Parents and relatives buy this toy as a present for children from three years up. They want a walking toy robot that looks alive on its own: it strides over a smooth floor, flashes, talks and plays sound. Its child can pose the head and arms, then shoot soft darts from one forearm at a window or cupboard door, where they should stick.

It is a cheap toy, and cost decides most questions. The buyer is a moulder of small plastic goods with its own tool room and assembly benches. Its moulds open straight, without sliding cores, and its people assemble by hand with screwdrivers and small presses.

Children will hold the feet while it walks, push sticks into the launcher and drop the toy. A blocked leg must not damage the drive. The launcher must not shoot a pencil or a stick. The body should stay upright through the stride, and an arm must stay where it is set, also with a dart loaded. Parents change the cells; a child must not reach them without a tool. The toy is used indoors, dry, on hard floors.

| Target or limit | Value |
|---|---|
| Yearly volume | 100,000 |
| Height, standing | at most 250 mm |
| Width, arms down | at most 230 mm |
| Mass with cells | at most 450 g |
| Supply | 4.5 V from standard round household cells |
| Play on one set of alkaline cells | at least 4 h |
| Walking speed, fresh cells, smooth level floor | at least 30 mm/s |
| Energy of a dart | at most 0.08 J |
| Standards | EN 71-1, EN IEC 62115 |

---

**What the stride must overcome**

I allow 370 g with cells, so the robot weighs 3.6 N. While one foot stands, the other must be dragged forward. With half the weight on it and a drag of 0.3, that takes 0.54 N. This force sizes the drive. The heavier loads come from children: a held foot, legs forced by hand, a stick in the barrel.

**Legs that gain ground**

Hidden driven wheels would be simplest, but the legs would be dummies. Two plain swinging feet look right, but they grip equally and only shuffle on the spot. So each foot gets two axles with soft rollers and a ratchet that turns forward only. The foot that is pushed back locks, and the other rolls ahead.

One crank drives both legs. Its pins stand half a turn apart on a 3 mm radius and run in slotted levers, 23.1 mm from the hip. The swing is asin(3/23.1) = 7.5° each way. With 80 mm from hip to ankle, a turn gains 4 × 80 × 3/23.1 = 42 mm. Two motors would need a second gear train and something to keep them in step.

If the feet were fixed to the legs, 7.5° would put one axle 52 × sin 7.5° = 6.8 mm higher than the other, and the robot would stand on one pair of rollers. So each ankle is a pivot. A link inside the leg, ahead of the hip, makes a parallelogram with it and keeps the foot parallel to the body.

**Drive: slow enough, and safe when held**

The moving foot asks about 2 × 0.54 × 80 × 3/23.1 = 11 mN m of the crank. The motor is a bought 130-size one with a slow winding: 5,000 rpm free, 0.7 mN m rated and 1.25 mN m at stall. Three stages of 10 and 40 teeth give 64 to 1. At 88 % a stage, 68 % of the torque arrives:

- rated, 0.7 × 64 × 0.68 = 30 mN m;
- at stall, 54 mN m;
- at 11 mN m the motor gives 0.26 mN m and turns at about 3,950 rpm, so the crank makes 62 rpm.

Two stages of 8 to 1 would need a wheel of 80 teeth. At module 0.5 that is 40 mm across, and the waist has about 36 mm inside.

The output wheel drives the crank shaft through six V ridges under a spring. They slip at about 33 mN m, above the rated torque and below stall, so a held foot neither strips teeth nor stalls the motor.

The clutch can't help if both feet are forced the same way. With 50 N at each ankle, a crank pin takes 50 × 80/23.1 = 173 N. On the 4.5 mm acetal pin, 1.8 mm out, that is 35 MPa, against a yield of about 65. The hip shaft takes 223 N, centred 10.4 mm out from the gear case, since the foot stands further out than the crank pin: about 870 MPa in 3 mm steel. Soft wire would bend, so the hip shafts are bolt steel, which must be tempered to class 10.9 to yield only at about 940 MPa. That leaves under a tenth, and the 50 N is assumed: if children push harder, the shafts must be thicker. Gears, cranks and levers are acetal, which slides well on steel.

**Cells, and what they do to the balance**

Walking with sound draws about 0.3 A. AAA cells hold about 1 Ah, or 3.3 h, which is too little. AA cells hold about 2 Ah, or over 6 h. Cells in the legs would need leads through moving hips, so three AA cells lie across the back. Their 69 g sit 23 mm behind the middle. A pad under each heel, 8.5 mm behind the rear axle and 0.3 mm off the floor, stops a backward fall.

The door has two tabs and a captive M2 screw in a brass insert. A slide switch breaks the plus lead, and a resettable 0.75 A fuse sits on the plus contact, ahead of every lead.

**A launcher that refuses pencils**

A catch that held the plunger would shoot anything that fits the 5.6 mm bore. Here the catch holds the dart instead. It rises into a 3 mm neck just ahead of the dart's 4.2 mm knob. Without a knob, the returning plunger meets it with its cone, which pushes it aside. A thin plain stick can push the plunger back, but nothing stays cocked. If it is let go at once, though, it still springs out. Before release the launcher must be changed so that only its own dart can push the plunger back. How the dart's tail could free a locked plunger has still to be worked out; the model doesn't have this yet, so the need is missed.

The spring has a rate of 0.36 N/mm and is compressed from 1.8 to 16.8 mm: ½ × 0.36 × (16.8² − 1.8²) = 0.05 J. The dart can't leave with more. It has a polypropylene shaft with a 17 mm soft suction cup moulded over its barbed head, and is 72 mm long.

**Joints that stay where they are put**

The loaded arm weighs about 45 g, with its centre less than 60 mm from the shoulder, so it asks under 27 mN m. With a dart cocked, though, the button needs about 4 N. That turns the shoulder with about 140 mN m more, so it must hold over 140 + 27 = 167 mN m. A rubber ring, 10 × 1.5 mm and squeezed by a fifth, should give about 80 mN m. That will do for the neck, whose axis is upright, so the head's weight doesn't turn it, but is less than half of what firing asks. A wider ring rubs along a longer line and further from the axis, so both shoulders have rings of 16 × 1.5 mm, which should give 80 × (16/10)² = 205 mN m. The button's true force, and how stiffly the arms turn, have to be tested. The arms carry no leads and turn all round, so there is no stop to break. Leads do pass through the neck, so lugs stop it at 30° each way.

**Forty-four moulds, all opening straight**

At 100,000 a year, moulding suits every plastic piece. The shells are ABS, 1.6 mm thick, split so that each half draws straight. In the feet, shoulders and neck the bearings are half-round at the seams, which also lets the bench lay axles and stubs in from one side. Windows are formed where the mould's halves shut on each other.

Legs and shoulder pods are handed and need a tool for each side. Feet, levers, links and upper arms fit both sides and save tools. Dark polycarbonate makes the visor and lenses. Springs, pawl strips and contacts are spring steel.

Motor, speaker, switch, lamps, pins, rings and screws are bought. The shells and gear case close with one size of screw, 2.3 × 8 mm, 25 in all.

**Leads and order of building**

One board on the gear case carries four keyed sockets with 2, 3, 4 and 5 poles, so each plug fills only its own socket. Four leads go up the 7.4 mm neck bore; none enters an arm or leg.

1. Build the gear case with motor, gears, cranks, hip shafts and board.
2. Build the feet, and close each leg round its lever and foot.
3. Build launcher, arms and head.
4. Hang the legs on the drive, and lay drive, head and arms in the chest.
5. Plug in the leads while the back lies beside the chest. The supply leads have a loop for this.
6. Screw on the back; fit cells and door.

For service, door and cells come out first, since two of the five torso screws lie under the middle cell. The back then comes off and bares the chest.

**Check against the brief**

| Target | Verdict |
|---|---|
| Height 250 mm | met, 220 mm |
| Width 230 mm | met, 200 mm |
| Mass 450 g | met, about 370 g |
| 4.5 V | met, three AA cells |
| 4 h of play | over 6 h worked out; to be tested |
| 30 mm/s | 43 mm/s worked out, 36 with the ratchets' full loss; what play in slots and pivots takes off has still to be worked out, and the speed tested |
| Dart 0.08 J | met, 0.05 J stored |
| No pencils or sticks | met for a 7 mm pencil, of which only the point enters the bore; missed for thin sticks, which can't be cocked but spring out with up to 0.05 J if pushed in and let go; one with a notched neck could even be held |
| Darts stick | to be tested |
| Cells need a tool | met, the door is screwed shut |
| Blocked leg | clutch slips below stall, but only just if dry and on spent cells, so it needs a softer spring; that, its wear, and the hip shaft and its seats in the gear case when both legs are forced, to be tested |
| Arm stays put | 205 mN m worked out, against 27 at rest and 167 while firing; to be tested |
| Body upright | not shown yet: where the centre of mass falls between the axles must be worked out, then tested; play in the pivots may let it lean about 1.6° |
| EN 71-1, EN IEC 62115 | to be tested, drops and pulls included |
| Flashes, talks, plays sound | lamps and speaker are wired, but the board's voice chip and transistors aren't in the model yet and must be added |
| Hand assembly | mostly screws and presses; leads and fuse are soldered, lenses, lamps and collar glued, so the buyer must be asked whether its benches can do that |
| 100,000 a year, cheap | not costed; the 44 moulds, bought parts and bench time must be priced before release |

Weak spots I accept:

- The ratchets have 10 teeth, so a foot can roll back up to π × 11/10 = 3.5 mm before it locks. That is where the 36 mm/s comes from. Finer teeth would lose less, but give the pawl less to hold.
- Spent cells may bring the speed below 30 mm/s.

One I don't accept: a dry clutch slips nearer 40 mN m, close to the stall torque on spent cells. It needs a softer spring, for which there is room, since walking asks only 11 mN m.

design.py (build123d, millimetres) builds the pieces and their assembly, and ends with product, the parts list, where each made piece names the folder of its shop programs. Part 1 of 4:

FILE: design.py
"""Walking toy robot with a dart launcher: moulded shells round a motor-driven crank that rocks two legs on ratchet rollers."""
import math
from bisect import bisect
from functools import cache
from itertools import accumulate

from build123d import *


# ---------------------------------------------------------------- Moulding
WALL = 1.6
RIB = 1.2
DRAFT = 1.0
FINE_DRAFT = 0.8  # ribs, bosses and bores
SHELL_DRAFT = 1.5
SHUT_DRAFT = 4  # of a step on which the mould's halves shut
CORNER, ROOT = WALL / 2, WALL / 4  # inside radii: between walls, and at the root of a rib or boss
SECTION_PITCH = 2.5
PLAY = 0.1  # a side, in seats and plain bearings
FAR = 45  # a feature this long runs out through any wall

# Thread-forming screws 2.3 mm; a boss on one half seats in the end of a tube on the other
SCREW_D, SCREW_L, SHORT_SCREW_L, SCREW_HEAD_D = 2.3, 8, 6, 4.4
PILOT_D, CLEAR_D, BOSS_D, WELL_D, TUBE_D, SPIGOT = 1.9, 2.6, 4.6, 5.0, 7.4, 1.0
PILOT_DEPTH = 7.2
PEG_D, PEG_L, PEG_BOSS_D = 2.0, 2.5, 4.0

# ---------------------------------------------------------------- Axes
# The ankle's pivot lies plumb under the hip, so each leg swings evenly about the vertical and both feet stay on the floor
HIP_Y, HIP_Z, ANKLE_Z = 7, 99, 19
LEG_L = HIP_Z - ANKLE_Z
LINK_AHEAD, LINK_DROP = 14, 3  # the levelling link's pivots, from hip and ankle
HIP, ANKLE = (HIP_Y, HIP_Z), (HIP_Y, ANKLE_Z)
LINK_TOP, LINK_FOOT = ((y - LINK_AHEAD, z - LINK_DROP) for y, z in (HIP, ANKLE))
CRANK_Z, CRANK_THROW = HIP_Z + 22, 3
CRANK_REACH, SLOT_LEAN = math.hypot(HIP_Y, CRANK_Z - HIP_Z), math.degrees(math.atan2(HIP_Y, CRANK_Z - HIP_Z))
FOOT_X = 32
SHOULDER_X, SHOULDER_Z, SHOULDER_GAP = 35.5, 162, 0.4
LAUNCHER_RAISED, FIST_RAISED = 0, 6
NECK_Z, NECK_RANGE, NECK_RING_D = 178.2, 30, 26
ELBOW_X, ELBOW_Z = 65, 134
ARM_SPLAY, ELBOW_BEND = 26, 54

# Stub of shoulder and neck, by depth under the torso's face
STUB_D, STUB_BORE, STUB_END_D, STUB_L = 14, 7.4, 11, 7.2
FLANGE_D, FLANGE_FROM, FLANGE_TO = 17.5, 1.9, 3.3
RING_BORE, RING_CORD, RING_AT, RING_SQUEEZE = 10, 1.5, 5.4, 0.3  # O-ring 10 x 1.5, squeezed a fifth
SHOULDER_RING_BORE, SHOULDER_RING_AT = 16, 4.6  # O-ring 16 x 1.5, which holds the arm against the push on the firing button
LUG_REACH, LUG_W, LUG_FROM, LUG_TO = 12.5, 3.5, 2.4, 4.2  # the neck's two stop lugs

# ---------------------------------------------------------------- Helmet: (z, half width, front, back, fullness)
HELMET_RIM = (179, 12.5, -13.5, 12.5, 2.1)
HELMET_ROWS = [
    [(178.6, 6, -6, 6, 2), HELMET_RIM],
    [HELMET_RIM, (181.2, 15.7, -16.3, 16, 2.2), (185, 18, -18, 19, 2.3), (191, 19.4, -19, 21, 2.4), (198, 19.6, -19.5, 21.5, 2.4),
     (204, 18.8, -18.7, 20.5, 2.3), (209, 16.8, -16.7, 18.3, 2.2), (213.5, 13.3, -13.2, 14.3, 2.1), (217, 8, -8, 8.4, 2), (218.6, 1.6, -1.6, 1.6, 2)],
]
CREST_STEPS = [(0.5, 12, 9.4, -0.5), (1.2, 11.5, 2.8, 0)]  # (rise, half widths of the bevelled band at radius 14 and 24, start over the brow)
EAR_Z, EAR_D, EAR_X = 198.5, 15, 21.3
BROW_HALF, BROW_TOP, BROW_RISE = 15.4, 201.3, 1.3
VISOR_WINDOW = [(0, 183.5), [(7, 183.9)], (12.8, 185.2), (13.8, 189), (16.6, 195), (15.8, 199.5), (0, 199.5)]
VISOR_FROM, VISOR_TO, VISOR_WALL = 182.8, 201.5, 1.4
HELMET_SCREW, HELMET_PEG = (0, 212.4), (11.4, 206.5)
SPEAKER_D, SPEAKER_H, SPEAKER_RIM, MAGNET_D = 27, 5, 2.2, 13.5
SPEAKER_Y, SPEAKER_Z, SPEAKER_TAG = 10, 195, 9.6
CLAMP_Y = SPEAKER_Y - SPEAKER_H
VISOR_LAMP_Y = CLAMP_Y - WALL - 6

# ---------------------------------------------------------------- Torso: (z, half width, front, back, fullness)
TORSO_ROWS = [[
    (83.3, 4, -3, 3, 2.5), (84.2, 13, -11.5, 11.5, 2.8), (87, 19, -15.5, 15.5, 2.8), (92, 24, -18, 17.5, 2.8), (100, 27.3, -19.3, 18.5, 2.8),
    (108, 29.2, -20.2, 19, 2.8), (114, 30.2, -20.5, 19.3, 2.6), (120, 30.3, -20.2, 19.3, 2.2), (127, 31.7, -21, 20, 2.1), (134, 33.5, -22.2, 20.5, 2.2),
    (146, 34.4, -23, 21, 2.4), (157, 33.5, -21.5, 20.5, 2.4), (167, 31.3, -17.8, 18, 2.4), (172.5, 29.3, -15.3, 15.5, 2.4), (176, 26, -13.2, 13.6, 2.3),
    (177.7, 17, -11, 11.7, 2.2), (NECK_Z, 4, -3, 3, 2),
]]
SOCKET_RIM = (SHOULDER_X - 0.4, 140.5, 179.7, -17, 17, 2.3)  # (x, bottom, top, front, back, fullness)
SOCKET_ROWS = [[(20, 148, 172.6, -11, 11, 2.2), SOCKET_RIM], [SOCKET_RIM, (SHOULDER_X, 142.5, 177.7, -1.5, 1.5, 2)]]
LEG_OPENING = [(11.2, 78), (11.5, 89), (12.1, 93), [(13.2, 96), (16.3, 98.8), (20, 101.2)], (24, 103.8), [(26.5, 106.3)], (30, 108), (42, 108), (42, 78)]
CROTCH_TOP, CROTCH_DEPTH = {-1: 91.4, 1: 93}, 16  # of its walls in chest and back, just under the gear case, where they meet the shell
SCREEN_TOP, SCREEN_Y = 96.2, LINK_TOP[0] - 2  # the screens hide the gear case behind the thighs, and stop short of the links' shaft
BELT_FROM, BELT_TO, BELT_RISE = 115, 119.5, 0.7
LENS_D, LENS_Z, LENS_SEAT_Y, LENS_RIM_Y, LENS_CROWN = 16, 147, -19.6, -23.4, 3.2
CHEST_LAMP_Y = -19.4
COLLAR_OUTLINE = [(0, 132.6), (2.8, 132.6), [(6.5, 135.6), (10, 139.6), (11.7, 146.4), (11.3, 152)], (10.9, 156.4), [(18.1, 163.9), (23.6, 171.6)], (25.7, 177), (25.9, 182),
                  (15.2, 182), (15, 177.5), [(12.8, 173.3), (8.6, 169.6), (4, 167.5)], (0, 167)]
COLLAR_PEGS = [(0, 135.3), (13.5, 166), (-13.5, 166)]
OVERLAY, OVERLAY_GAP, OVERLAY_PEG_D = 1.3, 0.2, 2.4
TORSO_SCREWS = [((20, 172.3), 1.1), ((-20, 172.3), 1.1), ((22.4, 140.8), -9), ((-22.4, 140.8), -9), ((0, 89.3), 1.1)]  # (x, z), and y where the halves meet
TORSO_PEGS = [(26.5, 109.7), (-26.5, 109.7)]

# Battery well for three IEC LR6 (AA) cells, 14.5 x 50.5
CELL_D, CELL_L, CELL_PITCH, CELL_Z = 14.3, 50.3, 14.8, 140.8
WELL_HALF, WELL_FLOOR, DOOR_Y, LEDGE = 27.7, 15.9, 30.8, 1.5
WELL_FROM, WELL_TO = CELL_Z - 1.5 * CELL_PITCH, CELL_Z + 1.5 * CELL_PITCH
CELL_Y = WELL_FLOOR + CELL_D / 2 + PLAY
BOX_HALF, BOX_FROM, BOX_TO, BOX_Y = 29.2, 112, 169.3, DOOR_Y + WALL
DOOR_SCREW_Z, DOOR_EAR, TAB_X, TAB_W, TAB_L = 115.2, 4, 12, 8, 2
DOOR_SCREW_D, DOOR_SCREW_L, DOOR_WAIST_D, DOOR_WAIST_L = 2, 10, 1.5, 6.4  # captive screw M2: it slides back clear of its insert, and a clip DIN 6799 keeps it in the door
CLIP_D, CLIP_T, CLIP_WELL = 4, 0.4, DOOR_WAIST_L - WALL
INSERT_D, INSERT_L, INSERT_BOSS_D = 3, 4, 6
CONTACT_T, CONTACT_H, CONTACT_W, CONTACT_SLOT = 0.2, 14.7, 11, 1.0
TONGUE_W, TONGUE_L, TONGUE_ROOT, TONGUE_GAP, TONGUE_ANGLE, TONGUE_RADIUS = 4, 7.2, 12.8, 0.6, 18.8, 1.0
TONGUE_PRELOAD = 9  # degrees that a tongue is bent further than it sits, so that it presses on a cell of 49.2 too
TONGUE_BEND = math.radians(TONGUE_ANGLE) * (TONGUE_RADIUS + CONTACT_T / 2)
TAIL_W, TAIL_ROOT, TAIL_ANGLE, TAIL_L, TAIL_HOLE_AT, TAIL_HOLE_D = 3, 0.8, 50, 8, 6.4, 1.2  # the solder tail leans away from the shell, so an iron reaches it
TAIL_BEND = math.radians(TAIL_ANGLE) * (TONGUE_RADIUS + CONTACT_T / 2)
FUSE_D, FUSE_T, FUSE_PITCH, FUSE_LEAD, FUSE_LEAD_L = 7, 2.6, 5, 0.5, 6.5
LEAD_CLIP_W = 3.6  # the gap in the back's ribs that keeps the supply leads in the middle, clear of cranks and levers
SWITCH_Z, SWITCH_Y, SWITCH_HOLES, SWITCH_TRAVEL = 107.8, 22, 15, 3  # slide switch SS12F15
SWITCH_PLATE, SWITCH_DEPTH = 0.5, 5
SWITCH_POD_HALF, SWITCH_POD_FROM, SWITCH_POD_Y = 12.8, 102.8, 29

# ---------------------------------------------------------------- Arms
POD_RIM = (0.4, -21, 17.5, 17)  # (x from the inner face, bottom, top, half depth)
POD_ROWS = [[(0, -19, 15.5, 1.5), POD_RIM],
            [POD_RIM, (2, -24.3, 21.5, 19.3), (5, -25, 24, 20.6), (9, -22, 25, 21.2), (14, -15.3, 24.8, 20), (18, -9, 23.2, 17.5), (22, -2.2, 19.2, 13), (24, 2.4, 16, 8.5), (25.2, 8, 12, 2)]]
POD_LENS = [(8.2, -5.8), [(11.2, -3.6), (14.3, 3), (16.9, 13), (16.4, 19.6), (13.8, 22.5)], (10.2, 23.3), [(6.6, 22.4), (4.1, 19.4), (3.4, 13), (3.9, 3), (5.3, -3.8)]]
POD_BUMPS = [((10, 16), 5.2, 20.3), ((9.6, 9.2), 4.7, 22.6), ((8.8, 0.6), 3.4, 23.3)]  # (x, z), radius, how far forward
POD_LENS_PEGS, POD_LENS_END = [(10, 12), (7.8, -2)], -14
POD_SCREW = (7, -15.1)
POD_MEET, POD_PEG = -3, (11, 21)
ARM_HALF, ARM_WIDE, ARM_PEG_D, ARM_PEG_L, ARM_WEB = 7, 8, 4, 4, 2.4
ARM_PEGS_AT = LOWER_PEG_AT, UPPER_PEG_AT = 33, 44  # two pairs, so that the arm can't swing sideways in its pod
# Upper arm: (z, front, back, half width)
UPPER_ARM_ROWS = [[(-10, -4, 6.5, 7.5), (8, -4, 6.5, 7.8), (15, -4.3, 6.7, ARM_WIDE), (19, -ARM_HALF, ARM_HALF, ARM_WIDE), (LOWER_PEG_AT + 2, -ARM_HALF, ARM_HALF, ARM_WIDE),
                   (UPPER_PEG_AT + 2, -ARM_HALF, ARM_HALF, 5), (UPPER_PEG_AT + 4, -5, 5, 3.5), (UPPER_PEG_AT + 5, -1.5, 1.5, 1.5)]]
ELBOW_NECK, ELBOW_FLANGE, ELBOW_CAP = 7.5, 9.2, 13  # radii
CUFF_X = 52
FIST_BARREL = [(0, 0), (0, 6), (0.4, 12.8), [(2.5, 15), (9, 17.9), (20, 19.3), (32, 18.7)], (42.5, 16.8), [(44, 17.7), (47, 18.1), (50.3, 17.7)], (CUFF_X - 0.35, 16.2), (CUFF_X, 10), (CUFF_X, 0)]
LAUNCHER_BARREL = [(0, 0), (0, 6), (0.4, 13.2), [(2.5, 15.3), (9, 18.2), (20, 19.6), (32, 18.9)], (41, 17), (41.6, 17.5), [(46, 17.3), (50.3, 16.6)], (CUFF_X - 0.35, 15.6), (CUFF_X, 10), (CUFF_X, 0)]
FOREARM_ROOM = [(WALL, 0), (WALL, 6), (WALL + 0.35, 12.2), [(3.8, 13.9), (9.5, 16.4), (20, 17.7), (32, 17.1)], (41.5, 15.3), (CUFF_X - WALL - 0.3, 15), (CUFF_X - WALL, 10), (CUFF_X - WALL, 0)]
FIST_SCREWS = [((11.5, 10.1), 4.5), ((38, -10), 4.5)]  # (x, y), and z where the halves meet
LAUNCHER_SCREWS = [((11.5, -10.1), 4.5), ((38, 12.7), -1.2)]
FOREARM_DISC_X, FOREARM_DISC_D = 22.5, 12.5
WRIST_X, WRIST_FLANGE = CUFF_X - WALL - 0.3 - 1.5, 1.4
FIST_W, FIST_T, FIST_FULL, FINGER_PITCH, FINGER_GAP = 25.6, 22, 3.4, 5.8, 1.1
# Fist: (x, back, palm, half width); launcher housing: (x, crest, half width)
FIST_ROWS = [(WRIST_X, -FIST_T / 2, FIST_T / 2, FIST_W / 2), (58, -10.7, 10.7, 12.5), (62.4, -10.3, 9.6, 12.1), (65, -9.2, 7.4, 11.5), (66.4, -6.5, 4.4, 10)]
HOUSING_ROWS = [[(7, 18.2, 1.6), (13, 21.8, 3.8), (20, 24, 6.2), (29, 24.6, 7.2), (33, 24, 6.8)], [(33, 24, 6.8), (34, 22.4, 5.6)], [(34, 22.4, 5.6), (46, 21.6, 5.4)], [(46, 21.6, 5.4), (48.5, 17.8, 4.6)]]
HOUSING_FOOT = 14
HOUSING_PANEL = [(36, 21.7), (44.5, 21.15)]  # (x, height) of the sunk panel's floor
MUZZLE_D, MUZZLE_X = 27, 60
GATE_FLAT = 0.6  # what is left of the muzzle's flange at its gate

# Launcher, along the forearm
CATCH_X, CATCH_T, CATCH_W, CATCH_FRAME, LOWER_STOP_Y = 26, 2, 12, 7, 2.6
CATCH_RISE, CATCH_PRESS, CATCH_SEAT = 2.2, 0.6, -17.2  # the catch can rise just past the dart's neck, so its spring always seats it there
CATCH_TAIL = CATCH_FRAME + CATCH_RISE + 0.4  # the spring bears on a tail under the frame, so its top coil stays below the spring tube's flange and the barrel
CATCH_STEM_W, CATCH_PIN_L, SEAT_PIN_L = 4, 3, 3.5  # the spring is guided by a pin on the tail and one on its seat
PLUNGER_D, PLUNGER_L, PLUNGER_NOSE, PLUNGER_STROKE, PLUNGER_BORE = 7, 12.4, 3.7, 15, 5.3
# The plunger's tip stays 0.7 inside the risen catch, so only its cone can meet it: nothing but a dart's knob keeps the launcher cocked
PLUNGER_X, PLUNGER_TIP_D, PLUNGER_CONE = CATCH_X + 7.3, 1.2, 40
FIN_T, FIN_REACH, FIN_PEG_Y, FIN_PEG_D, FIN_PEG_L = 1.8, 8.6, 7.45, 1.6, 2.4  # the muzzle's two fins guide the catch and are pressed into the spring tube
TUBE_FLOOR = 1.2
TUBE_FROM = PLUNGER_X - PLUNGER_STROKE - PLUNGER_L - TUBE_FLOOR
BARREL_BORE = 5.6
HOUSING_TOP, BUTTON_TOP, BUTTON_W, BUTTON_T = 24.5, 28.5, 6.5, 4
LAUNCH_SPRING = dict(wire=0.45, outer=5, active_coils=12, free_length=25.5, fitted_length=PLUNGER_X - PLUNGER_NOSE - TUBE_FROM - TUBE_FLOOR)
CATCH_SPRING = dict(wire=0.3, outer=3.6, active_coils=8, free_length=12.4, fitted_length=-CATCH_TAIL - CATCH_SEAT)

# Dart, from the tail
DART_D, DART_KNOB_D, DART_NECK_D, DART_KNOB, DART_NECK, DART_COLLAR = 5.2, 4.2, 3, 6.6, 12.5, 59
DART_STEM_D, DART_BARB_D, DART_HEAD = 2.4, 3.2, 6
DART_KNOB_AT, DART_STEM = 3.6, DART_COLLAR + 1.2
CUP_D, CUP_SLEEVE_D, CUP_SLEEVE, CUP_L = 17, 5.4, 7.5, 13

# ---------------------------------------------------------------- Legs: (z, front, back, inner, outer, fullness)
SEAM_X, SEAM_LEAN = 24.7, 0.1  # the seam at hip height, and how it runs outward going down
SHIN_ROWS = [
    [(4, -11, 33, 13, 51, 3.3), (20, -11, 33, 13, 51, 3.3), (30, -11.3, 32, 13, 51, 3.1), (35.5, -11.8, 30.5, 13, 50.3, 2.9)],
    [(35.5, -11.8, 30.5, 13, 50.3, 2.9), (41, -12.6, 27, 13.2, 48.3, 2.7), (46.5, -13.7, 22, 13.4, 45, 2.6)],
    [(46.5, -13.7, 22, 13.4, 45, 2.6), (51, -14.8, 18.5, 13.7, 43.3, 2.6), (55.5, -16.3, 17, 13.8, 43, 2.7)],
]
KNEE_ROWS = [(55.5, -16.3, 17, 13.8, 43, 2.7), (57.5, -18.2, 17, 13.2, 43.8, 2.8), (59.5, -18.2, 16.7, 13.4, 43.6, 2.8), (61.2, -17, 16.5, 14.4, 42.5, 2.8)]
KNEE_GAP = [(61.7, -15.5, 16.2, 15.4, 41, 2.8), (63.5, -15.5, 16.2, 15.4, 41, 2.8)]
THIGH_ROWS = [(64.2, -20.5, 16.6, 12.6, 42.3, 2.9), (76, -20, 16.3, 12, 40.7, 2.9), (88, -18.8, 16, 12, 39, 2.9), (95, -17, 15.5, 13.2, 37.8, 2.8),
              (99.6, -13.6, 12.8, 16, 36.4, 2.6), (103.4, -8, 8.6, 19.4, 33.4, 2.4), (105.7, -1, 2.4, 22.5, 27, 2.2)]
GROOVE = 0.4
KNEE_Y, KNEE_Z, KNEE_DISC_D, KNEE_HALF = 4.5, 64, 16.5, 16.6
KNEE_SLOT_HALF, KNEE_POST_W = 7.3, 3
ANKLE_DISC, ANKLE_DISC_D, ANKLE_HALF = (11, 19.8), 25, 22.6
THIGH_PAD_Y, THIGH_PAD_W, THIGH_PAD_FROM, THIGH_PAD_TO, THIGH_PAD_X, THIGH_PAD_LEAN = -1, 15, 73.5, 103, 45.3, 13
LEG_SCREWS = [((1.4, 86), 30), ((KNEE_Y, KNEE_Z), 35), ((-8, 42), 29.2)]  # (y, z), and x where the halves meet
CALF_PEG, LEVER_PEG, LEVER_PEG_D = (26.5, 36), (1.4, 74), 4
SHAFT_D, SHAFT_LEAD, HIP_SHAFT_L, ANKLE_PIN_L, HUB_D = 3, 0.3, 54, 40, 6
PIVOT_D = SHAFT_D + 0.15  # close, because play here lets the body lean
LEVER_X, LEVER_T, LEVER_W, LEVER_HUB = 16, 3, 11, 5.3  # the hub stands out so far on each side
LEVER_HUB_TO = LEVER_X + LEVER_T + LEVER_HUB
LINK_X, LINK_T, LINK_W, LINK_PIN_L = 23.7, 3.2, 5.5, 8
LINK_BOW, LINK_BOW_FROM, LINK_BOW_TO = 6, 14, 30  # it passes behind the shin's screw, between these heights over its pin
LINK_GUIDE_Z = 86
LINK_EYE_DROP = 0.8  # the eye swells under its bore, so that its top clears the thigh's wall with the leg fully back

# Feet: (y, half width, bottom, top)
FOOT_ROWS = [(-42.3, 2.5, 7.6, 11), (-40.8, 10, 3.4, 14.2), (-37, 16.8, 1.6, 17.5), (-33, 20.5, 1.2, 20), (-28, 22.8, 1.2, 23.2), (-22, 24, 1.2, 26.3), (-14, 24.2, 1.2, 28),
             (0, 23.5, 1.2, 28), (11, 22.7, 1.2, 27.5), (22, 21.5, 1.2, 24), (30, 18.5, 1.2, 18), (35, 12, 1.2, 11), (37.3, 2.5, 2.4, 5.2)]
SOLE_Z, TOE_RISE, TOE_FROM = 3.8, 6, -14
SCALLOP_X, SCALLOP_Z = 14.2, 5.9
INSTEP_R, INSTEP_TOP, BLOCK_Y = 20.6, 35.5, -16.6
FOOT_SCREWS, FOOT_MEET = [(8.6, -16), (-6.4, 15)], 16
AXLES_Y, AXLE_D, AXLE_L = (-27, 25), 2, 24
SKID_Y, SKID_D, SKID_Z = 33.5, 4, 0.3  # a pad under the heel stops a backward fall
ROLLER_D, ROLLER_X, ROLLER_W, ROLLER_RIBS = 11, 6.8, 5.2, 20
AXLE_Z = ROLLER_D / 2
CRADLE_X, CRADLE_T = 5.5, 1.4
OUTER_CRADLE_X = 2 * (FOOT_X - LINK_X) - CRADLE_X  # the link hangs midway between the two
RATCHET_D, RATCHET_ROOT_D, RATCHET_W, RATCHET_TEETH = 7.2, 5.6, 4, 10
PAWL_T, PAWL_W, PAWL_Y, PAWL_PAD, PAWL_RADIUS = 0.2, 3, 1, 6, 1.0
PAWL_Z = AXLE_Z + RATCHET_ROOT_D / 2
PAWL_BEND_Y = PAWL_Y + PAWL_PAD / 2 + 1.5
PAWL_ANGLE = 2 * math.degrees(math.atan2(RATCHET_ROOT_D / 2 + PAWL_T / 2, AXLES_Y[1] - PAWL_BEND_Y))

# ---------------------------------------------------------------- Gearbox, 64 to 1
MODULE, PINION_TEETH, WHEEL_TEETH, SHIFT, BACKLASH = 0.5, 10, 40, 0.3, 0.05
GEAR_PLAY = 0.08  # in the diameter of each wheel's bearing; the teeth keep a contact ratio over 1.1 with all of it taken up
JOURNAL_PLAY = 0.2  # the crank's two bearings are wider, and set so far toward the mesh that it can open no further for that
JOURNAL_Z = CRANK_Z + (JOURNAL_PLAY - GEAR_PLAY) / 2
CENTRES = MODULE * (PINION_TEETH + WHEEL_TEETH) / 2
SECOND_Z, FIRST_Z, MOTOR_Z = (CRANK_Z + k * CENTRES for k in (1, 2, 3))
WHEEL_W, PINION_W, OUTPUT_W, MOTOR_PINION_W = 2, 5.9, 2.4, 4
SECOND_X, FIRST_X, MOTOR_PINION_X = 4, 6.4, 4.6
GEAR_PIN_D, GEAR_PIN_L, GEAR_PIN_X = 2, 20, -9.2
MOTOR_X, MOTOR_D, MOTOR_FLATS, MOTOR_L = 2.5, 20, 15, 25  # 130-size can
TAG_X, TAG_Y, TAG_L, TAG_T = 5.8, -4.8, 4.5, 0.4
CASE_HALF, CASE_WALL, CASE_SPLIT, CASE_DEPTH = 10.4, 1.4, 7, 12.6
CASE_FOOT_R, CASE_TO = 3.9, MOTOR_Z + 9.9
CASE_SCREWS = [(10, CASE_TO - 2.6), (-10, CASE_TO - 2.6), (0, 105)]
HIP_SEAT = 4  # of the hip shafts in the case
JOURNAL_D, JOURNAL_FROM, CRANK_FROM, CRANK_TO, CRANK_D, CRANK_PIN_D, CRANK_PIN_L, CRANK_SHAFT_L = 7.6, 8.4, 12.6, 15.7, 11, 4.5, 3.8, 29
SHAFT_FLAT, SHAFT_COLLAR_D, SHAFT_COLLAR_L, SHAFT_PRESS = 1, 3.8, 1, 0.04  # the crank shaft's flat, from its axis; its collar; how tight its hubs are, a side
CLUTCH_D, CLUTCH_T, CLUTCH_HUB_D, CLUTCH_HUB_L, CLUTCH_RIDGES, CLUTCH_RIDGE = 13, 2, 5.2, 6.5, 6, 0.7
CLUTCH_GRIP, CLUTCH_RELIEF = 2.5, 0.03  # the hub is tight on the shaft only at its tip; under the output wheel its bore is clear by so much a side, so pressing doesn't swell the wheel's seat
# 4.6 N on the ridges' crests: the clutch slips at 33 mN m (40 if dry), and the motor stalls at 54 (41 on spent cells)
CLUTCH_SPRING = dict(wire=0.55, outer=7, active_coils=4, free_length=12, fitted_length=JOURNAL_FROM - OUTPUT_W / 2)
BOARD_L, BOARD_W, BOARD_T, BOARD_X, BOARD_Y, BOARD_Z = 30, 20, 1.2, 14, -5, 147
BOARD_HOLES = [(11.5, 3.5), (-11.5, 3.5)]
# Keyed JST SH connectors, 1 mm pitch, 1 A, their mouths toward the open back; no two have the same number of poles: (poles, place along the board)
SOCKETS = {"Lamp": (2, -11.8), "Supply": (3, -5.4), "Motor": (5, 2.5), "Head": (4, 10.9)}
SOCKET_ROW, SOCKET_MOUTH, SOCKET_L, SOCKET_H, SOCKET_DEPTH = -6.6, 2.6, 4.3, 2.9, 3
PLUG_L, PLUG_H, PLUG_Z, PLUG_GRIP = 5, 1.8, 1.5, 0.02
WIRE_D = 0.8


# ================================================================ Forms that many pieces share
# "axes" names the three directions that a form's coordinates mean, such as "xzy"; the third is the pull of the mould.
def spot(axes, *values):
    return Vector(*(values[axes.index(name)] for name in "xyz"))


def slope(degrees):
    return math.tan(math.radians(degrees))


def arch(row, side, mid, lean, axes):
    """One half of a section, from the parting at mid over its crown and back, leaning in by the draft."""
    x, y0, y1, z0, z1, *fullness = row
    power, high, y, half = fullness[side > 0], (z1 if side > 0 else z0) - mid, (y0 + y1) / 2, (y1 - y0) / 2
    lean = min(lean * abs(high), 0.5 * half)
    turns = [math.pi * (1 - math.cos(k * math.pi / 60)) / 4 for k in range(61)]
    rise = [math.sin(t) ** (2 / power) for t in turns]
    fine = [((half - lean * r) * max(math.cos(t), 0) ** (2 / power), high * r) for t, r in zip(turns, rise)]
    bearings = [math.atan2(abs(b[1] - a[1]), a[0] - b[0]) for a, b in zip(fine, fine[1:])] + [0]
    run = [0, *accumulate(math.dist(fine[k], fine[k + 1]) + 0.2 * half * abs(bearings[k + 1] - bearings[k]) for k in range(60))]
    marks = [(bisect(run, s := run[-1] * k / 7) - 1, s) for k in range(1, 7)]
    quarter = [fine[0], *([u + (v - u) * (s - run[i]) / (run[i + 1] - run[i]) for u, v in zip(fine[i], fine[i + 1])] for i, s in marks)]
    points = [*quarter, (0, high), *((-u, v) for u, v in quarter[::-1])]
    ways = [spot(axes, 0, -lean, way * high).normalized() * (0.9 * math.dist(*quarter[:2])) for way in (1, -1)]
    return Edge.make_spline([spot(axes, x, y + u, mid + v) for u, v in points], ways, parameters=list(range(15)), scale=False)


def faired(rows, pitch):
    """Rows at even steps, on curves that pass through the given ones and never overshoot them."""
    steps = [math.hypot(b[0] - a[0], max(abs(v - u) for u, v in zip(a[1:5], b[1:5]))) for a, b in zip(rows, rows[1:])]
    rates = [[(v - u) / h for u, v in zip(a, b)] for a, b, h in zip(rows, rows[1:], steps)]
    slopes = [rates[0], *([2 * p * q / (p + q) if p * q > 0 else 0 for p, q in zip(a, b)] for a, b in zip(rates, rates[1:])), rates[-1]]
    marks, count, out = [0, *accumulate(steps)], max(round(sum(steps) / pitch), 4), []
    for i in range(count + 1):
        k = min(bisect(marks, s := i * marks[-1] / count) - 1, len(steps) - 1)
        t, h = (s - marks[k]) / steps[k], steps[k]
        out.append([(1 + 2 * t) * (1 - t) ** 2 * a + t * (1 - t) ** 2 * h * p + t * t * (3 - 2 * t) * b + t * t * (t - 1) * h * q for a, b, p, q in zip(rows[k], rows[k + 1], slopes[k], slopes[k + 1])])
    return out


def grown(runs, by):
    """The runs of the surface that lies so far outside (or, if negative, inside) the given one."""
    fine, way, reach = [row for run in runs for row in faired(run, 0.08)], math.copysign(1, by), abs(by)
    first, last, out = fine[0][0] - 0.98 * by, fine[-1][0] + 0.98 * by, []
    for i in range(161):
        x = first + (last - first) * (1 - math.cos(i * math.pi / 160)) / 2
        near = [(row, math.sqrt(reach**2 - (row[0] - x) ** 2)) for row in fine if abs(row[0] - x) < reach]
        sizes = [outward * way * max(outward * way * row[k] + rise for row, rise in near) for k, outward in zip(range(1, 5), (-1, 1, -1, 1))]
        if min(sizes[1] - sizes[0], sizes[3] - sizes[2]) > 2.5:
            out.append([x, *sizes, *min(near, key=lambda found: abs(found[0][0] - x))[0][5:]])
    if len(runs[0]) > 2:
        return [out]
    hub, rim = runs[0]  # a shallow face at the start stays one ruled face
    out = [row for row in out if row[0] > rim[0] - by + 0.1]
    return [[(hub[0] - by, hub[1] - min(by, 0), hub[2] + min(by, 0), *hub[3:]), out[0]], out]


def steepness(rows):
    """How much more a section must lean for the same draft, where the body tapers."""
    near = [(rows[max(k - 1, 0)], rows[min(k + 1, len(rows) - 1)]) for k in range(len(rows))]
    return [min(math.hypot(1, max(abs(b[1] - a[1]), abs(b[2] - a[2])) / (b[0] - a[0])), 4) for a, b in near]


def skin(runs, axes, side, grow=0.0, parting=None, past=0.0):
    """A lofted body: the half on one side of its parting, or both with side 0. A row is (place along it, from and to across, from and to along the pull, fullness),
    where fullness 2 is an ellipse and 5 nearly square. A run of rows is one smooth face, and two runs meet in a crease. The half reaches so far past the parting."""
    runs = [[(*row[:5], *(row[5] if isinstance(row[5], tuple) else (row[5], row[5]))) for row in run] for run in runs]
    runs = [run if len(run) == 2 else faired(run, SECTION_PITCH) for run in (grown(runs, grow) if grow else runs)]
    rows, ends = [runs[0][0], *(row for run in runs for row in run[1:])], [0, *accumulate(len(run) - 1 for run in runs)]
    faces, tips = [], []
    for way in [side] if side else [1, -1]:
        arches = [arch(row, way, (parting(row[0]) if parting else 0) - way * past, slope(SHELL_DRAFT) * s, axes) for row, s in zip(rows, steepness(rows))]
        faces += [Shell.make_loft([Wire([edge]) for edge in arches[a : b + 1]], ruled=b == a + 1).face() for a, b in zip(ends, ends[1:])]
        tips.append([arches[0], arches[-1]])
    if side:
        tips.append([Edge.make_line(edge @ 0, edge @ 1) for edge in tips[0]])
        rims = [[min(face.edges(), key=lambda e: (e @ 0 + e @ 1 - arches[a] @ t - arches[b] @ t).length) for face, a, b in zip(faces, ends, ends[1:])] for t in (0, 1)]
        faces.append(Face(Wire([*rims[0], *rims[1], *tips[1]])))
    solid = Solid(Shell([*faces, *(Face(Wire(list(pair))) for pair in zip(*tips))]))
    return solid if solid.volume > 0 else Solid(solid.wrapped.Complemented())


def strokes(outline, grow=0.0):
    """An outline is a list of corners; a list between two corners holds the points of a curve. Gives each line or curve as its points, moved outward by grow."""
    points = [p for item in outline for p in (item if isinstance(item, list) else [item])]
    corners = [n for item, n in zip(outline, accumulate((len(i) if isinstance(i, list) else 1 for i in outline), initial=0)) if not isinstance(item, list)]
    turn = math.copysign(1, sum(a[0] * b[1] - a[1] * b[0] for a, b in zip(points, points[1:] + points[:1])))
    normals = [Vector(b[1] - a[1], a[0] - b[0]).normalized() * turn for a, b in zip(points, points[1:] + points[:1])]
    moved = [tuple(Vector(p) + (n + m) * (grow / (1 + n.dot(m))))[:2] for p, n, m in zip(points, normals[-1:] + normals, normals)]
    return [(moved + moved[:1])[a : b + 1] for a, b in zip(corners, corners[1:] + [len(points)])]


def edge_through(points):
    return Edge.make_line(*points) if len(points) == 2 else Edge.make_spline(points)


def both_sides(half):
    """The whole of a symmetric outline, from the half that starts and ends on the middle line."""
    flip = lambda item: [flip(p) for p in item[::-1]] if isinstance(item, list) else (-item[0], item[1])
    whole = [*half, *(flip(item) for item in half[-2:0:-1])]
    return [item for k, item in enumerate(whole) if not (k == len(half) - 1 and isinstance(half[-2], tuple) and half[-2][1] == item[1])]


def mirrored(outline):
    return [mirrored(item) if isinstance(item, list) else (-item[0], item[1]) for item in outline]


def rectangle(u0, u1, v0, v1):
    return [(u0, v0), (u1, v0), (u1, v1), (u0, v1)]


def prism(outline, start, end, axes, draft=DRAFT, grow=0.0):
    """An outline drawn from start to end; it narrows on the way by the draft, or widens if that is negative."""
    levels = [[[spot(axes, *p, level) for p in stroke] for stroke in strokes(outline, by)] for level, by in ((start, grow), (end, grow - abs(end - start) * slope(draft)))]
    edges = [[edge_through(stroke) for stroke in level] for level in levels]
    sides = [Face(Wire.make_polygon([*a, *b[::-1]])) if len(a) == 2 and abs((a[1] - a[0]).normalized().cross((b[1] - b[0]).normalized()).length) < 1e-9 else Face.make_surface_from_curves(e, f)
             for a, b, e, f in zip(*levels, *edges)]
    solid = Solid(Shell([*sides, *(Face(Wire(level)) for level in edges)]))
    return solid if solid.volume > 0 else Solid(solid.wrapped.Complemented())


def rib(outline, tip, way, axes):
    """A rib that stands on the wall which lies that way from its tip."""
    return prism(outline, tip, tip + way * FAR, axes, -FINE_DRAFT)


def spindle(profile, at, axes, half=0, grow=0.0):
    """A profile of (height, radius) revolved about the third axis; with half, only the part on that side along the second axis."""
    section = Face(Wire([edge_through([spot(axes, at[0] + (r if r > abs(grow) * 1.5 else 0), at[1], h) for h, r in stroke]) for stroke in strokes(profile, grow)]))
    hand = spot(axes, 1, 0, 0).cross(spot(axes, 0, 1, 0))
    return Solid.revolve(section, 180 if half else 360, Axis(spot(axes, *at, 0), hand * (half or 1)))


def pin(at, d, start, end, axes, draft=0.0, lead=0.0, half=0):
    """A round of diameter d at start that narrows toward end by the draft; lead chamfers its start (a boss), or flares it if negative (a hole)."""
    way, tip = math.copysign(1, end - start), d / 2 - abs(end - start) * slope(draft)
    mouth = [(start, d / 2 - lead), (start + way * abs(lead), d / 2)] if lead else [(start, d / 2)]
    return spindle([(start, 0), *mouth, (end, tip), (end, 0)], at, axes, half)


def screw_boss(at, meet, way, axes):
    """way points from where boss and tube meet toward the screw's head."""
    return pin(at, BOSS_D, meet, meet - way * FAR, axes, -FINE_DRAFT, 0.3)


def pilot(at, meet, way, axes, depth=PILOT_DEPTH):
    return pin(at, PILOT_D, meet, meet - way * depth, axes, FINE_DRAFT, -0.3)


def screw_tube(at, meet, way, axes, spigot=SPIGOT):
    return pin(at, TUBE_D, meet - way * spigot, meet + way * FAR, axes, -FINE_DRAFT)


def screw_well(at, meet, way, axes):
    seat = BOSS_D / 2 + PLAY
    steps = [(-2, 0), (-2, seat + 0.3), (-SPIGOT, seat + 0.3), (0.3 - SPIGOT, seat), (0, seat), (0, CLEAR_D / 2), (WALL, CLEAR_D / 2), (WALL, WELL_D / 2), (FAR, WELL_D / 2 + FAR * slope(FINE_DRAFT)), (FAR, 0)]
    return spindle([(meet + way * h, r) for h, r in steps], at, axes)


def peg(at, level, way, axes):
    """A locating peg on its boss, which stands on the wall that way."""
    steps = [(-PEG_L, 0), (-PEG_L, PEG_D / 2 - 0.3), (0.3 - PEG_L, PEG_D / 2), (PLAY, PEG_D / 2), (PLAY, PEG_BOSS_D / 2), (FAR, PEG_BOSS_D / 2 + FAR * slope(FINE_DRAFT)), (FAR, 0)]
    return spindle([(level + way * h, r) for h, r in steps], at, axes)


def peg_boss(at, level, way, axes):
    return pin(at, PEG_BOSS_D, level + way * PLAY, level + way * FAR, axes, -FINE_DRAFT)


def peg_hole(at, level, way, axes):
    return pin(at, PEG_D + 1.5 * PLAY, level, level + way * (PEG_L + 1), axes, FINE_DRAFT, -0.3)


def half_space(side, axes, level=0.0):
    return prism(rectangle(-260, 260, -260, 260), level, level + side * 120, axes, 0)


def inside(fittings, hood):
    """Ribs and bosses, cut off where they enter the hood: all that lies outside the middle of the wall."""
    return [solid for fitting in fittings for solid in fitting.cut(hood).solids()]


def edges_at(body, *points):
    """The edge that passes nearest each point."""
    edges = body.edges()
    return [min(edges, key=lambda edge: edge.distance_to(point)) for point in points]


def left_and_right(*points):
    return [(way * x, y, z) for x, y, z in points for way in (1, -1)]


def relief(surface, *prisms):
    """Raised panels: what the prisms cut from a body that stands a little proud of the shell."""
    return [solid for shape in prisms for solid in (surface & shape).solids()]


def stub(face, way, at, axes, side, root, bore=RING_BORE, ring_at=RING_AT):
    """Half of the hollow stub of a shoulder or the neck: journal, flange and the groove of the friction ring. It enters the torso at face, going that way."""
    end, groove, length = (bore + STUB_END_D - RING_BORE) / 2, bore / 2, ring_at + STUB_L - RING_AT
    steps = [(-root, 0), (-root, STUB_D / 2), (FLANGE_FROM, STUB_D / 2), (FLANGE_FROM + 0.1, FLANGE_D / 2), (FLANGE_TO - 0.1, FLANGE_D / 2), (FLANGE_TO, end), (ring_at - 1.1, end),
             (ring_at - 0.9, groove), (ring_at + 0.9, groove), (ring_at + 1.1, end), (length - 0.4, end), (length - 0.1, end - 0.4), (length, 0)]
    return spindle([(face + way * h, r) for h, r in steps], at, axes, side)


# ================================================================ Head
def upright(runs):
    return [[(z, -half, half, front, back, n) for z, half, front, back, n in run] for run in runs]


def helmet(side, grow=0.0, past=0.0):
    return skin(upright(HELMET_ROWS), "zxy", side, grow, past=past)


@cache
def helmet_hood(side):
    return half_space(side, "xzy").cut(helmet(side, -WALL / 2, 0.5))


def visor_window(grow=0.0):
    return prism(both_sides(VISOR_WINDOW), -5, -25, "xzy", -DRAFT, grow)


def chin_guard(grow=0.0):
    return prism([(-4.9, 178.5), (4.9, 178.5), (3, 185.2), (-3, 185.2)], -4.8, -25, "xzy", DRAFT, grow)


def neck_bore(side):
    return pin((0, 0), STUB_BORE, NECK_Z - STUB_L - 1, NECK_Z + 4, "xyz", half=side)


def helmet_half(side):
    """What both halves share: the shell with its crest, ear pads and half of the neck."""
    brow = 208 if side < 0 else 203
    with BuildPart() as half:
        add(helmet(side))
        for rise, root, tip, start in CREST_STEPS:
            band = spindle([(-root, 0), (-root, 14), (-tip, 24), (tip, 24), (root, 14), (root, 0)], (EAR_Z, 0), "zyx")
            add(relief(helmet(side, rise), band & prism(rectangle(-20, 20, brow + start, 225), -side, side * 25, "xzy", 2)))
        if side < 0:
            frame = [(0, 193), (18.6, 193), [(18.2, 200), (16, 205.4), (11.8, 208.4), (6, 209.3)], (0, 209.5)]
            add(relief(helmet(side, 0.8), prism(both_sides(frame), -2, -25, "xzy", 2)))
            add(relief(helmet(side, BROW_RISE), prism(rectangle(-BROW_HALF, BROW_HALF, BROW_TOP - 2.4, BROW_TOP + 0.4), -6, -25, "xzy", 2)))
        for way in (1, -1):
            ear = [(14, 0), (14, EAR_D / 2), (EAR_X - 1.8, EAR_D / 2 - 0.3), (EAR_X - 0.4, EAR_D / 2 - 2), (EAR_X, 1), (EAR_X, 0)]
            add(spindle([(way * x, r) for x, r in ear], (EAR_Z, 0), "zyx", side))
            if side < 0:
                ridge = lambda reach: [(way * x, y) for x, y in ((17, -3), (EAR_X - 0.3, -3), (EAR_X - 0.35, 1.9 - reach), (EAR_X - 1.8, -reach), (17, -reach - 0.2))]
                add([prism(ridge(math.sqrt((EAR_D / 2 + 0.2) ** 2 - rise**2)), EAR_Z + rise - 0.5, EAR_Z + rise + 0.5, "xyz", 0) for rise in (-3.3, -1.1, 1.1, 3.3)])
        add(stub(NECK_Z, -1, (0, 0), "xyz", side, 1.4))
        add(helmet(side, -WALL, 0.5), mode=Mode.SUBTRACT)
        add(neck_bore(side), mode=Mode.SUBTRACT)
    return half.part


def make_helmet_front():
    pegs = [HELMET_PEG, *mirrored([HELMET_PEG])]
    with BuildPart() as front:
        add(helmet_half(-1))
        add(visor_window(), mode=Mode.SUBTRACT)
        # Chin guard with two slots
        add((chin_guard() & prism([(-4, 177), (-16.2, 177), (-18.6, 182), (-19.2, 186), (-4, 186)], -6, 6, "yzx", 0)).cut(helmet(-1, -WALL + 0.15, 0.5)))
        add([prism(rectangle(-1.7, 1.7, z, z + 1), y, -25, "xzy", 0) for z, y in ((180.2, -17.4), (182.4, -18.2))], mode=Mode.SUBTRACT)
        # Screw boss, peg sockets and two ribs over the visor
        visor_stops = [rib(rectangle(x - RIB / 2, x + RIB / 2, VISOR_TO + 0.3, VISOR_TO + 3), -13.5, -1, "xzy") for x in (6, -6)]
        add(inside([screw_boss(HELMET_SCREW, CLAMP_Y - WALL, 1, "xzy"), *(peg_boss(at, 0, -1, "xzy") for at in pegs), *visor_stops], helmet_hood(-1)))
        add([pilot(HELMET_SCREW, CLAMP_Y - WALL, 1, "xzy", 13), *(peg_hole(at, 0, -1, "xzy") for at in pegs)], mode=Mode.SUBTRACT)
    return front.part


def make_helmet_back():
    centre, rim = (0, SPEAKER_Z), SPEAKER_D / 2 + PLAY
    with BuildPart() as back:
        add(helmet_half(1))
        # Speaker seat, screw tube, pegs, and two ribs that keep the visor in
        seat = [(SPEAKER_Y - 2, rim + 0.3), (SPEAKER_Y - 1.7, rim + 0.04), (SPEAKER_Y, rim), (SPEAKER_Y, rim - 1.2), (30, rim - 1.55), (30, rim + 1.6), (SPEAKER_Y - 2, rim + 1.2)]
        keepers = [rib(rectangle(way * 16, way * 21, 190, 190 + RIB), PLAY, 1, "xzy") for way in (1, -1)]
        pegs = [peg(at, 0, 1, "xzy") for at in (HELMET_PEG, *mirrored([HELMET_PEG]))]
        plinth = rib(rectangle(-8.4, 8.4, NECK_Z, SPEAKER_Z - 10), SPEAKER_Y - 1.5, 1, "xzy").cut(pin(centre, 2 * rim + 1.2, 0, 60, "xzy"))
        for fittings in ([spindle(seat, centre, "xzy")], [plinth], [screw_tube(HELMET_SCREW, CLAMP_Y, 1, "xzy", 0), *keepers, *pegs]):
            add(inside(fittings, helmet_hood(1)))
        # A stop lug on each side of the neck
        add([prism(rectangle(way * 4, way * LUG_REACH, NECK_Z - LUG_TO, NECK_Z - LUG_FROM), 0, LUG_W, "xzy", FINE_DRAFT) for way in (1, -1)])
        add(screw_well(HELMET_SCREW, CLAMP_Y, 1, "xzy"), mode=Mode.SUBTRACT)
        # Sound holes
        with BuildSketch(Plane.XZ.offset(-SPEAKER_Y - 3)):
            with Locations(centre):
                Circle(0.8)
                with PolarLocations(3.8, 6):
                    Circle(0.8)
                with PolarLocations(7.4, 12):
                    Circle(0.8)
        extrude(amount=-15, mode=Mode.SUBTRACT)
    return back.part


def make_visor():
    face = -WALL - PLAY
    goggles = [(0, 191), (2.2, 190.5), (4.5, 187.3), (11.5, 187.3), (13, 190), (15.6, 195), (15, 198.9), (0, 198.9)]
    with BuildPart() as visor:
        add(helmet(-1, face, 0.5))
        add(relief(helmet(-1, -0.8), prism(both_sides(goggles), -5, -25, "xzy", DRAFT)))
        add(helmet(-1, face - VISOR_WALL, 0.7), mode=Mode.SUBTRACT)
        add(prism(rectangle(-30, 30, VISOR_FROM, VISOR_TO), 0, -30, "xzy"), mode=Mode.INTERSECT)
        add(skin(upright([[(z, 13.6, -13.9, 14, 2.25) for z in (VISOR_FROM - 1, VISOR_FROM + 3)]]), "zxy", -1, past=0.5), mode=Mode.SUBTRACT)  # blunts the lower edge
    return visor.part

def make_speaker_clamp():
    """A cup over the speaker's magnet, with a tongue under the helmet screw and a socket for the visor lamp."""
    reach, socket = HELMET_SCREW[1] - SPEAKER_Z, CLAMP_Y - VISOR_LAMP_Y
    with BuildPart() as clamp:
        with BuildSketch():
            Circle(MAGNET_D / 2 + 1.4)
            SlotCenterPoint((0, reach / 2), (0, reach), 5)
            with Locations((0, reach)):
                Circle(CLEAR_D / 2, mode=Mode.SUBTRACT)
        extrude(amount=WALL)
        with BuildSketch():
            Circle(MAGNET_D / 2 + 1.4)
            Circle(MAGNET_D / 2 + 0.15, mode=Mode.SUBTRACT)
        extrude(amount=-1.2)
        add(pin((0, 0), 6.2, socket + 1.2, WALL, "xyz", -DRAFT))
        add([pin((0, 0), 3.85, socket + 1.2, socket, "xyz", lead=-0.2), pin((0, 0), 3.1, socket, WALL, "xyz", FINE_DRAFT)], mode=Mode.SUBTRACT)
        add(prism(rectangle(-5, 5, -0.8, 0.8), WALL, socket + 2, "xyz", -DRAFT), mode=Mode.SUBTRACT)
    return clamp.part


# ================================================================ Torso
def torso(side, grow=0.0, past=0.0):
    return skin(upright(TORSO_ROWS), "zxy", side, grow, past=past)


def sockets(side, grow=0.0, past=0.0):
    """The cones that carry the flat shoulder faces."""
    x, bottom, top, front, back, n = SOCKET_RIM
    runs = SOCKET_ROWS
    if grow:
        rim = (x + grow, bottom - grow + 0.3, top + grow - 0.3, front - grow + 0.3, back + grow - 0.3, n)
        root, hub = SOCKET_ROWS[0][0], SOCKET_ROWS[1][1]
        runs = [[(root[0], *(v + grow * way for v, way in zip(root[1:5], (-1, 1, -1, 1))), root[5]), rim], [rim, (hub[0] + grow, hub[1] - grow, hub[2] + grow, *hub[3:])]]
    left = skin(runs, "xzy", side, past=past)
    if grow == -WALL:  # the inside of the rim has a radius
        left = left.fillet(CORNER, [left.edges().sort_by(SortBy.LENGTH)[-1]])
    return [left, left.mirror(Plane.YZ)]


def battery_box(grow=0.0, start=0.0):
    """The box on the back, and the small one under it that holds the switch."""
    box = [(0, BOX_FROM), (BOX_HALF - 3, BOX_FROM), [(BOX_HALF - 0.9, BOX_FROM + 0.9)], (BOX_HALF, BOX_FROM + 3), (BOX_HALF, BOX_TO - 3), [(BOX_HALF - 0.9, BOX_TO - 0.9)], (BOX_HALF - 3, BOX_TO), (0, BOX_TO)]
    pod = rectangle(-SWITCH_POD_HALF, SWITCH_POD_HALF, SWITCH_POD_FROM, BOX_FROM + 4)
    return [prism(both_sides(box)[1:], BOX_Y + grow, start, "xzy", -FINE_DRAFT, grow), prism(pod, SWITCH_POD_Y + grow, 8, "xzy", -DRAFT, grow)]


@cache
def torso_hood(side):
    hood = half_space(side, "xzy").cut(torso(side, -WALL / 2, 0.3)).cut(*sockets(side, -WALL / 2, 0.3))
    for box in battery_box(-WALL / 2, 3) if side > 0 else []:
        hood = hood.cut(box)
    return hood


def leg_openings(side, grow=0.0):
    return [prism(outline, -side, side * 24, "xzy", -DRAFT, grow) for outline in (LEG_OPENING, mirrored(LEG_OPENING))]


def over_crotch(side, grow=0.0):
    """All that lies over the crotch's walls and, in the chest, over its two screens. Their top edges fall toward the seam."""
    edge = lambda top, y: (y, top - grow + (side * y - CROTCH_DEPTH) * slope(SHUT_DRAFT))
    wall, start, end = CROTCH_TOP[side], -side, side * FAR
    steps = [edge(wall, end)] if side > 0 else [edge(wall, SCREEN_Y - grow), edge(SCREEN_TOP, SCREEN_Y - grow), edge(SCREEN_TOP, end)]
    return prism([edge(wall, start), *steps, (end, BELT_TO), (start, BELT_TO)], -FAR, FAR, "yzx", 0)


def torso_bores(side, grow=0.0):
    """Bearings of the two shoulders and the neck."""
    d = STUB_D + 4 * PLAY + 2 * grow
    return [*(pin((SHOULDER_Z, 0), d, way * (SHOULDER_X - 3), way * (SHOULDER_X + 1), "zyx", half=side) for way in (1, -1)), pin((0, 0), d, NECK_Z - 3, NECK_Z + 1, "xyz", half=side)]


def lead_clip():
    return prism(rectangle(-LEAD_CLIP_W / 2, LEAD_CLIP_W / 2, WELL_FROM, WELL_TO), WELL_FLOOR, 0, "xzy", -DRAFT)


def torso_half(side, outer, fittings):
    """What chest and back share: shell, shoulder sockets, neck ring, belt, crotch walls, the cradles of the friction rings and of the gearbox, and the shelves that keep the leg levers on their shaft."""
    ring_d, lever = RING_BORE + 2 * (RING_CORD - RING_SQUEEZE), LEVER_X + LEVER_T + 3 * PLAY
    shoulder, neck = SHOULDER_X - SHOULDER_RING_AT, NECK_Z - RING_AT
    shoulder_d = ring_d + SHOULDER_RING_BORE - RING_BORE
    ribs = [rib(rectangle(-11, 11, neck - 0.8, neck + 0.8), 0, side, "xzy").cut(pin((0, 0), ring_d, neck - 3, neck + 3, "xyz"))]
    case_rib = rib(rectangle(-CASE_HALF - 2.5, CASE_HALF + 2.5, 130, 130 + RIB), side * 9, side, "xzy").cut(prism(rectangle(-CASE_HALF - PLAY, CASE_HALF + PLAY, 125, 135), side * (CASE_DEPTH + PLAY), 0, "xzy", -DRAFT))
    ribs.append(case_rib.cut(lead_clip()) if side > 0 else case_rib)
    for way in (1, -1):
        ribs.append(rib(rectangle(way * (shoulder - 0.8), way * (shoulder + 0.8), SHOULDER_Z - 12, SHOULDER_Z + 12), 0, side, "xzy").cut(pin((SHOULDER_Z, 0), shoulder_d, way * (shoulder - 3), way * (shoulder + 3), "zyx")))
        ribs.append(rib(rectangle(way * lever, way * 33, 109, 110.4), 0, side, "xzy"))
        ribs.append(rib(rectangle(way * 8, way * (8 + RIB), CASE_TO + 2 * PLAY, neck), side * 7, side, "xzy"))
        ribs.append(rib(rectangle(way * (LEG_OPENING[0][0] - WALL + 0.2), way * 15, 80, CROTCH_TOP[side]), 0, side, "xzy").cut(over_crotch(side)))
    with BuildPart() as half:
        add(torso(side))
        add(sockets(side))
        add(relief(torso(side, BELT_RISE), prism(rectangle(-40, 40, BELT_FROM, BELT_TO), -side, side * 25, "xzy")))
        add(spindle([(NECK_Z + 0.25, 0), (NECK_Z + 0.25, 3), (NECK_Z - 0.3, NECK_RING_D / 2 - 0.5), (NECK_Z - 0.9, NECK_RING_D / 2), (NECK_Z - 5.5, NECK_RING_D / 2 + 0.5), (NECK_Z - 5.5, 0)], (0, 0), "xyz", side))
        for solid in outer:
            add(solid)
        if side < 0:
            flank = [(13.4, 104), (60, 104), (60, 165), (30, 165), (25.6, 144), (22, 135), (17, 129.6), (14, 124)]
            panels = [prism(outline, -22, 0.1, "xzy", 30) & prism(rectangle(-50, 50, BELT_TO + 0.2, 139), 0.2, -25, "xzy", -DRAFT) for outline in (flank, mirrored(flank))]
            add([panel.cut(torso(side, -0.5, 0.2)) for panel in panels], mode=Mode.SUBTRACT)
        add([spindle([(way * x, r) for x, r in ((29, 0), (29, 3), (32.6, 2.8), (33.7, 1.6), (34, 0.6), (34, 0))], (127.6, 0), "zyx", side) for way in (1, -1)])
        for room in (torso(side, -WALL, 0.5), sockets(side, -WALL, 0.5), *(battery_box(-WALL, 2) if side > 0 else [])):
            add(room, mode=Mode.SUBTRACT)
        add(inside(ribs, torso_hood(side)))
        add(inside(fittings, torso_hood(side)))
        add([*leg_openings(side), *torso_bores(side)], mode=Mode.SUBTRACT)
    return half.part


def neck_stop(way):
    """A block whose face lies on a radius, so that the neck's lug meets it flat on."""
    inner, outer = (way * r * math.cos(math.radians(NECK_RANGE)) for r in (FLANGE_D / 2 + 0.45, LUG_REACH - 0.1))
    swept = prism([(0, 0), (way * 20, -20 * slope(NECK_RANGE)), (way * 20, 5), (0, 5)], NECK_Z - 10, NECK_Z + 5, "xyz", 0, 0.02)
    return rib(rectangle(inner, outer, NECK_Z - RING_AT, NECK_Z), 0, -1, "xzy").cut(swept)


def make_chest():
    plate = [(0, 85.2), (5, 85.6), (9, 88), (15, 106.4), (21, 108.4), (29, 135), (0, 135)]
    shield = [(0, 87.8), [(2.6, 88.8)], (4, 92), (5.9, 112), (0, 112)]
    buckle = [(0, 108.3), [(2.9, 109.4)], (4.6, 112), (5.4, 117.8), (0, 117.8)]
    gem = [(0, 110.4), [(2, 111.8)], (3.6, 115), (3, 116), (0, 116)]
    beside = CASE_HALF + 3 * PLAY
    screen = [(beside, CROTCH_TOP[-1] - 1), (beside, 94.5), (11.4, SCREEN_TOP), (15, SCREEN_TOP), (15, CROTCH_TOP[-1] - 1)]
    outer = [
        relief(torso(-1, 1.1), prism(both_sides(plate), -13, -22.4, "xzy", 30) & half_space(-1, "xyz", BELT_FROM + 1.5)),
        relief(torso(-1, 1.5), prism(both_sides(shield), -14, -23, "xzy", 3)),
        prism(both_sides(buckle), -22.4, -19.5, "xzy", -22),
        prism(both_sides(gem), -23, -22, "xzy", -32),
        prism([(0, 102.9), (3.9, 106.3), (-3.9, 106.3)], -22.1, -19.5, "xzy", -25),
        [prism([(-w + 0.1, z), (w - 0.1, z), (w, z + 2.6), (-w, z + 2.6)], y, -18, "xzy", -4) for w, z, y in ((2.1, 91, -20.4), (2.3, 94.2, -20.9), (2.5, 97.4, -21.4))],
    ]
    fittings = [
        *(screw_boss(at, meet, 1, "xzy") for at, meet in TORSO_SCREWS),
        *(peg_boss(at, 0, -1, "xzy") for at in TORSO_PEGS),
        rib(rectangle(-7, 7, 161, 161 + RIB), -CASE_DEPTH - PLAY, -1, "xzy"),
        pin((0, LENS_Z), LENS_D + 4.6, LENS_SEAT_Y, -30, "xzy", -DRAFT),
        *(neck_stop(way) for way in (1, -1)),
        *(rib(outline, SCREEN_Y, -1, "xzy").cut(over_crotch(-1)) for outline in (screen, mirrored(screen))),
    ]
    with BuildPart() as chest:
        add(torso_half(-1, outer, fittings))
        add([*(pilot(at, meet, 1, "xzy") for at, meet in TORSO_SCREWS), *(peg_hole(at, 0, -1, "xzy") for at in TORSO_PEGS)], mode=Mode.SUBTRACT)
        with BuildSketch(Plane.XZ.offset(14)):
            with Locations((0, LENS_Z)):
                Circle(LENS_D / 2 + PLAY)
            with Locations(*COLLAR_PEGS):
                Circle(OVERLAY_PEG_D / 2 + PLAY / 2)
        extrude(amount=12, mode=Mode.SUBTRACT)
    return chest.part


CELLS_Z = [CELL_Z + k * CELL_PITCH for k in (-1, 0, 1)]
# (side, z of its middle) of the two bridges and the two end contacts
BRIDGES = [(1, CELL_Z - CELL_PITCH / 2), (-1, CELL_Z + CELL_PITCH / 2)]
TERMINALS = [(1, CELLS_Z[2]), (-1, CELLS_Z[0])]


def battery_well(grow=0.0):
    """The well, the recess of its door, and the notches that the door's tabs pass."""
    recess = [(0, BOX_FROM - 1), (DOOR_EAR, BOX_FROM - 1), (DOOR_EAR, WELL_FROM - LEDGE), (WELL_HALF + 0.3, WELL_FROM - LEDGE), (WELL_HALF + 0.3, WELL_TO + LEDGE), (0, WELL_TO + LEDGE)]
    return [prism(rectangle(-WELL_HALF, WELL_HALF, WELL_FROM, WELL_TO), WELL_FLOOR - grow, BOX_Y + 2, "xzy", -FINE_DRAFT, grow),
            prism(both_sides(recess)[1:], DOOR_Y - grow, BOX_Y + 2, "xzy", 0, grow),
            *(prism(rectangle(x - TAB_W / 2 - 0.2, x + TAB_W / 2 + 0.2, WELL_TO - 2, WELL_TO + LEDGE), DOOR_Y - WALL - 0.2 - grow, BOX_Y + 2, "xzy", 0, grow) for x in (TAB_X, -TAB_X))]


def tab_channels():
    """Open to the inside, behind the ledges that the door's tabs hook under."""
    return [prism(rectangle(x - TAB_W / 2 - 0.2, x + TAB_W / 2 + 0.2, WELL_TO + LEDGE, WELL_TO + LEDGE + TAB_L + 0.2), DOOR_Y, WELL_FLOOR - 2, "xzy", -FINE_DRAFT) for x in (TAB_X, -TAB_X)]


def insert_seat(grow=0.0):
    """Room for the clip of the door's screw and, under it, the hole of the brass insert."""
    well, hole, top = CLIP_D / 2 + 2 * PLAY + grow, INSERT_D / 2 + grow, DOOR_Y - CLIP_WELL
    steps = [(BOX_Y, 0), (BOX_Y, well + 0.05), (top - grow, well), (top - grow, hole), (top - INSERT_L - 1 - grow, hole - 0.05), (top - INSERT_L - 1 - grow, 0)]
    return spindle(steps, (0, DOOR_SCREW_Z), "xzy")
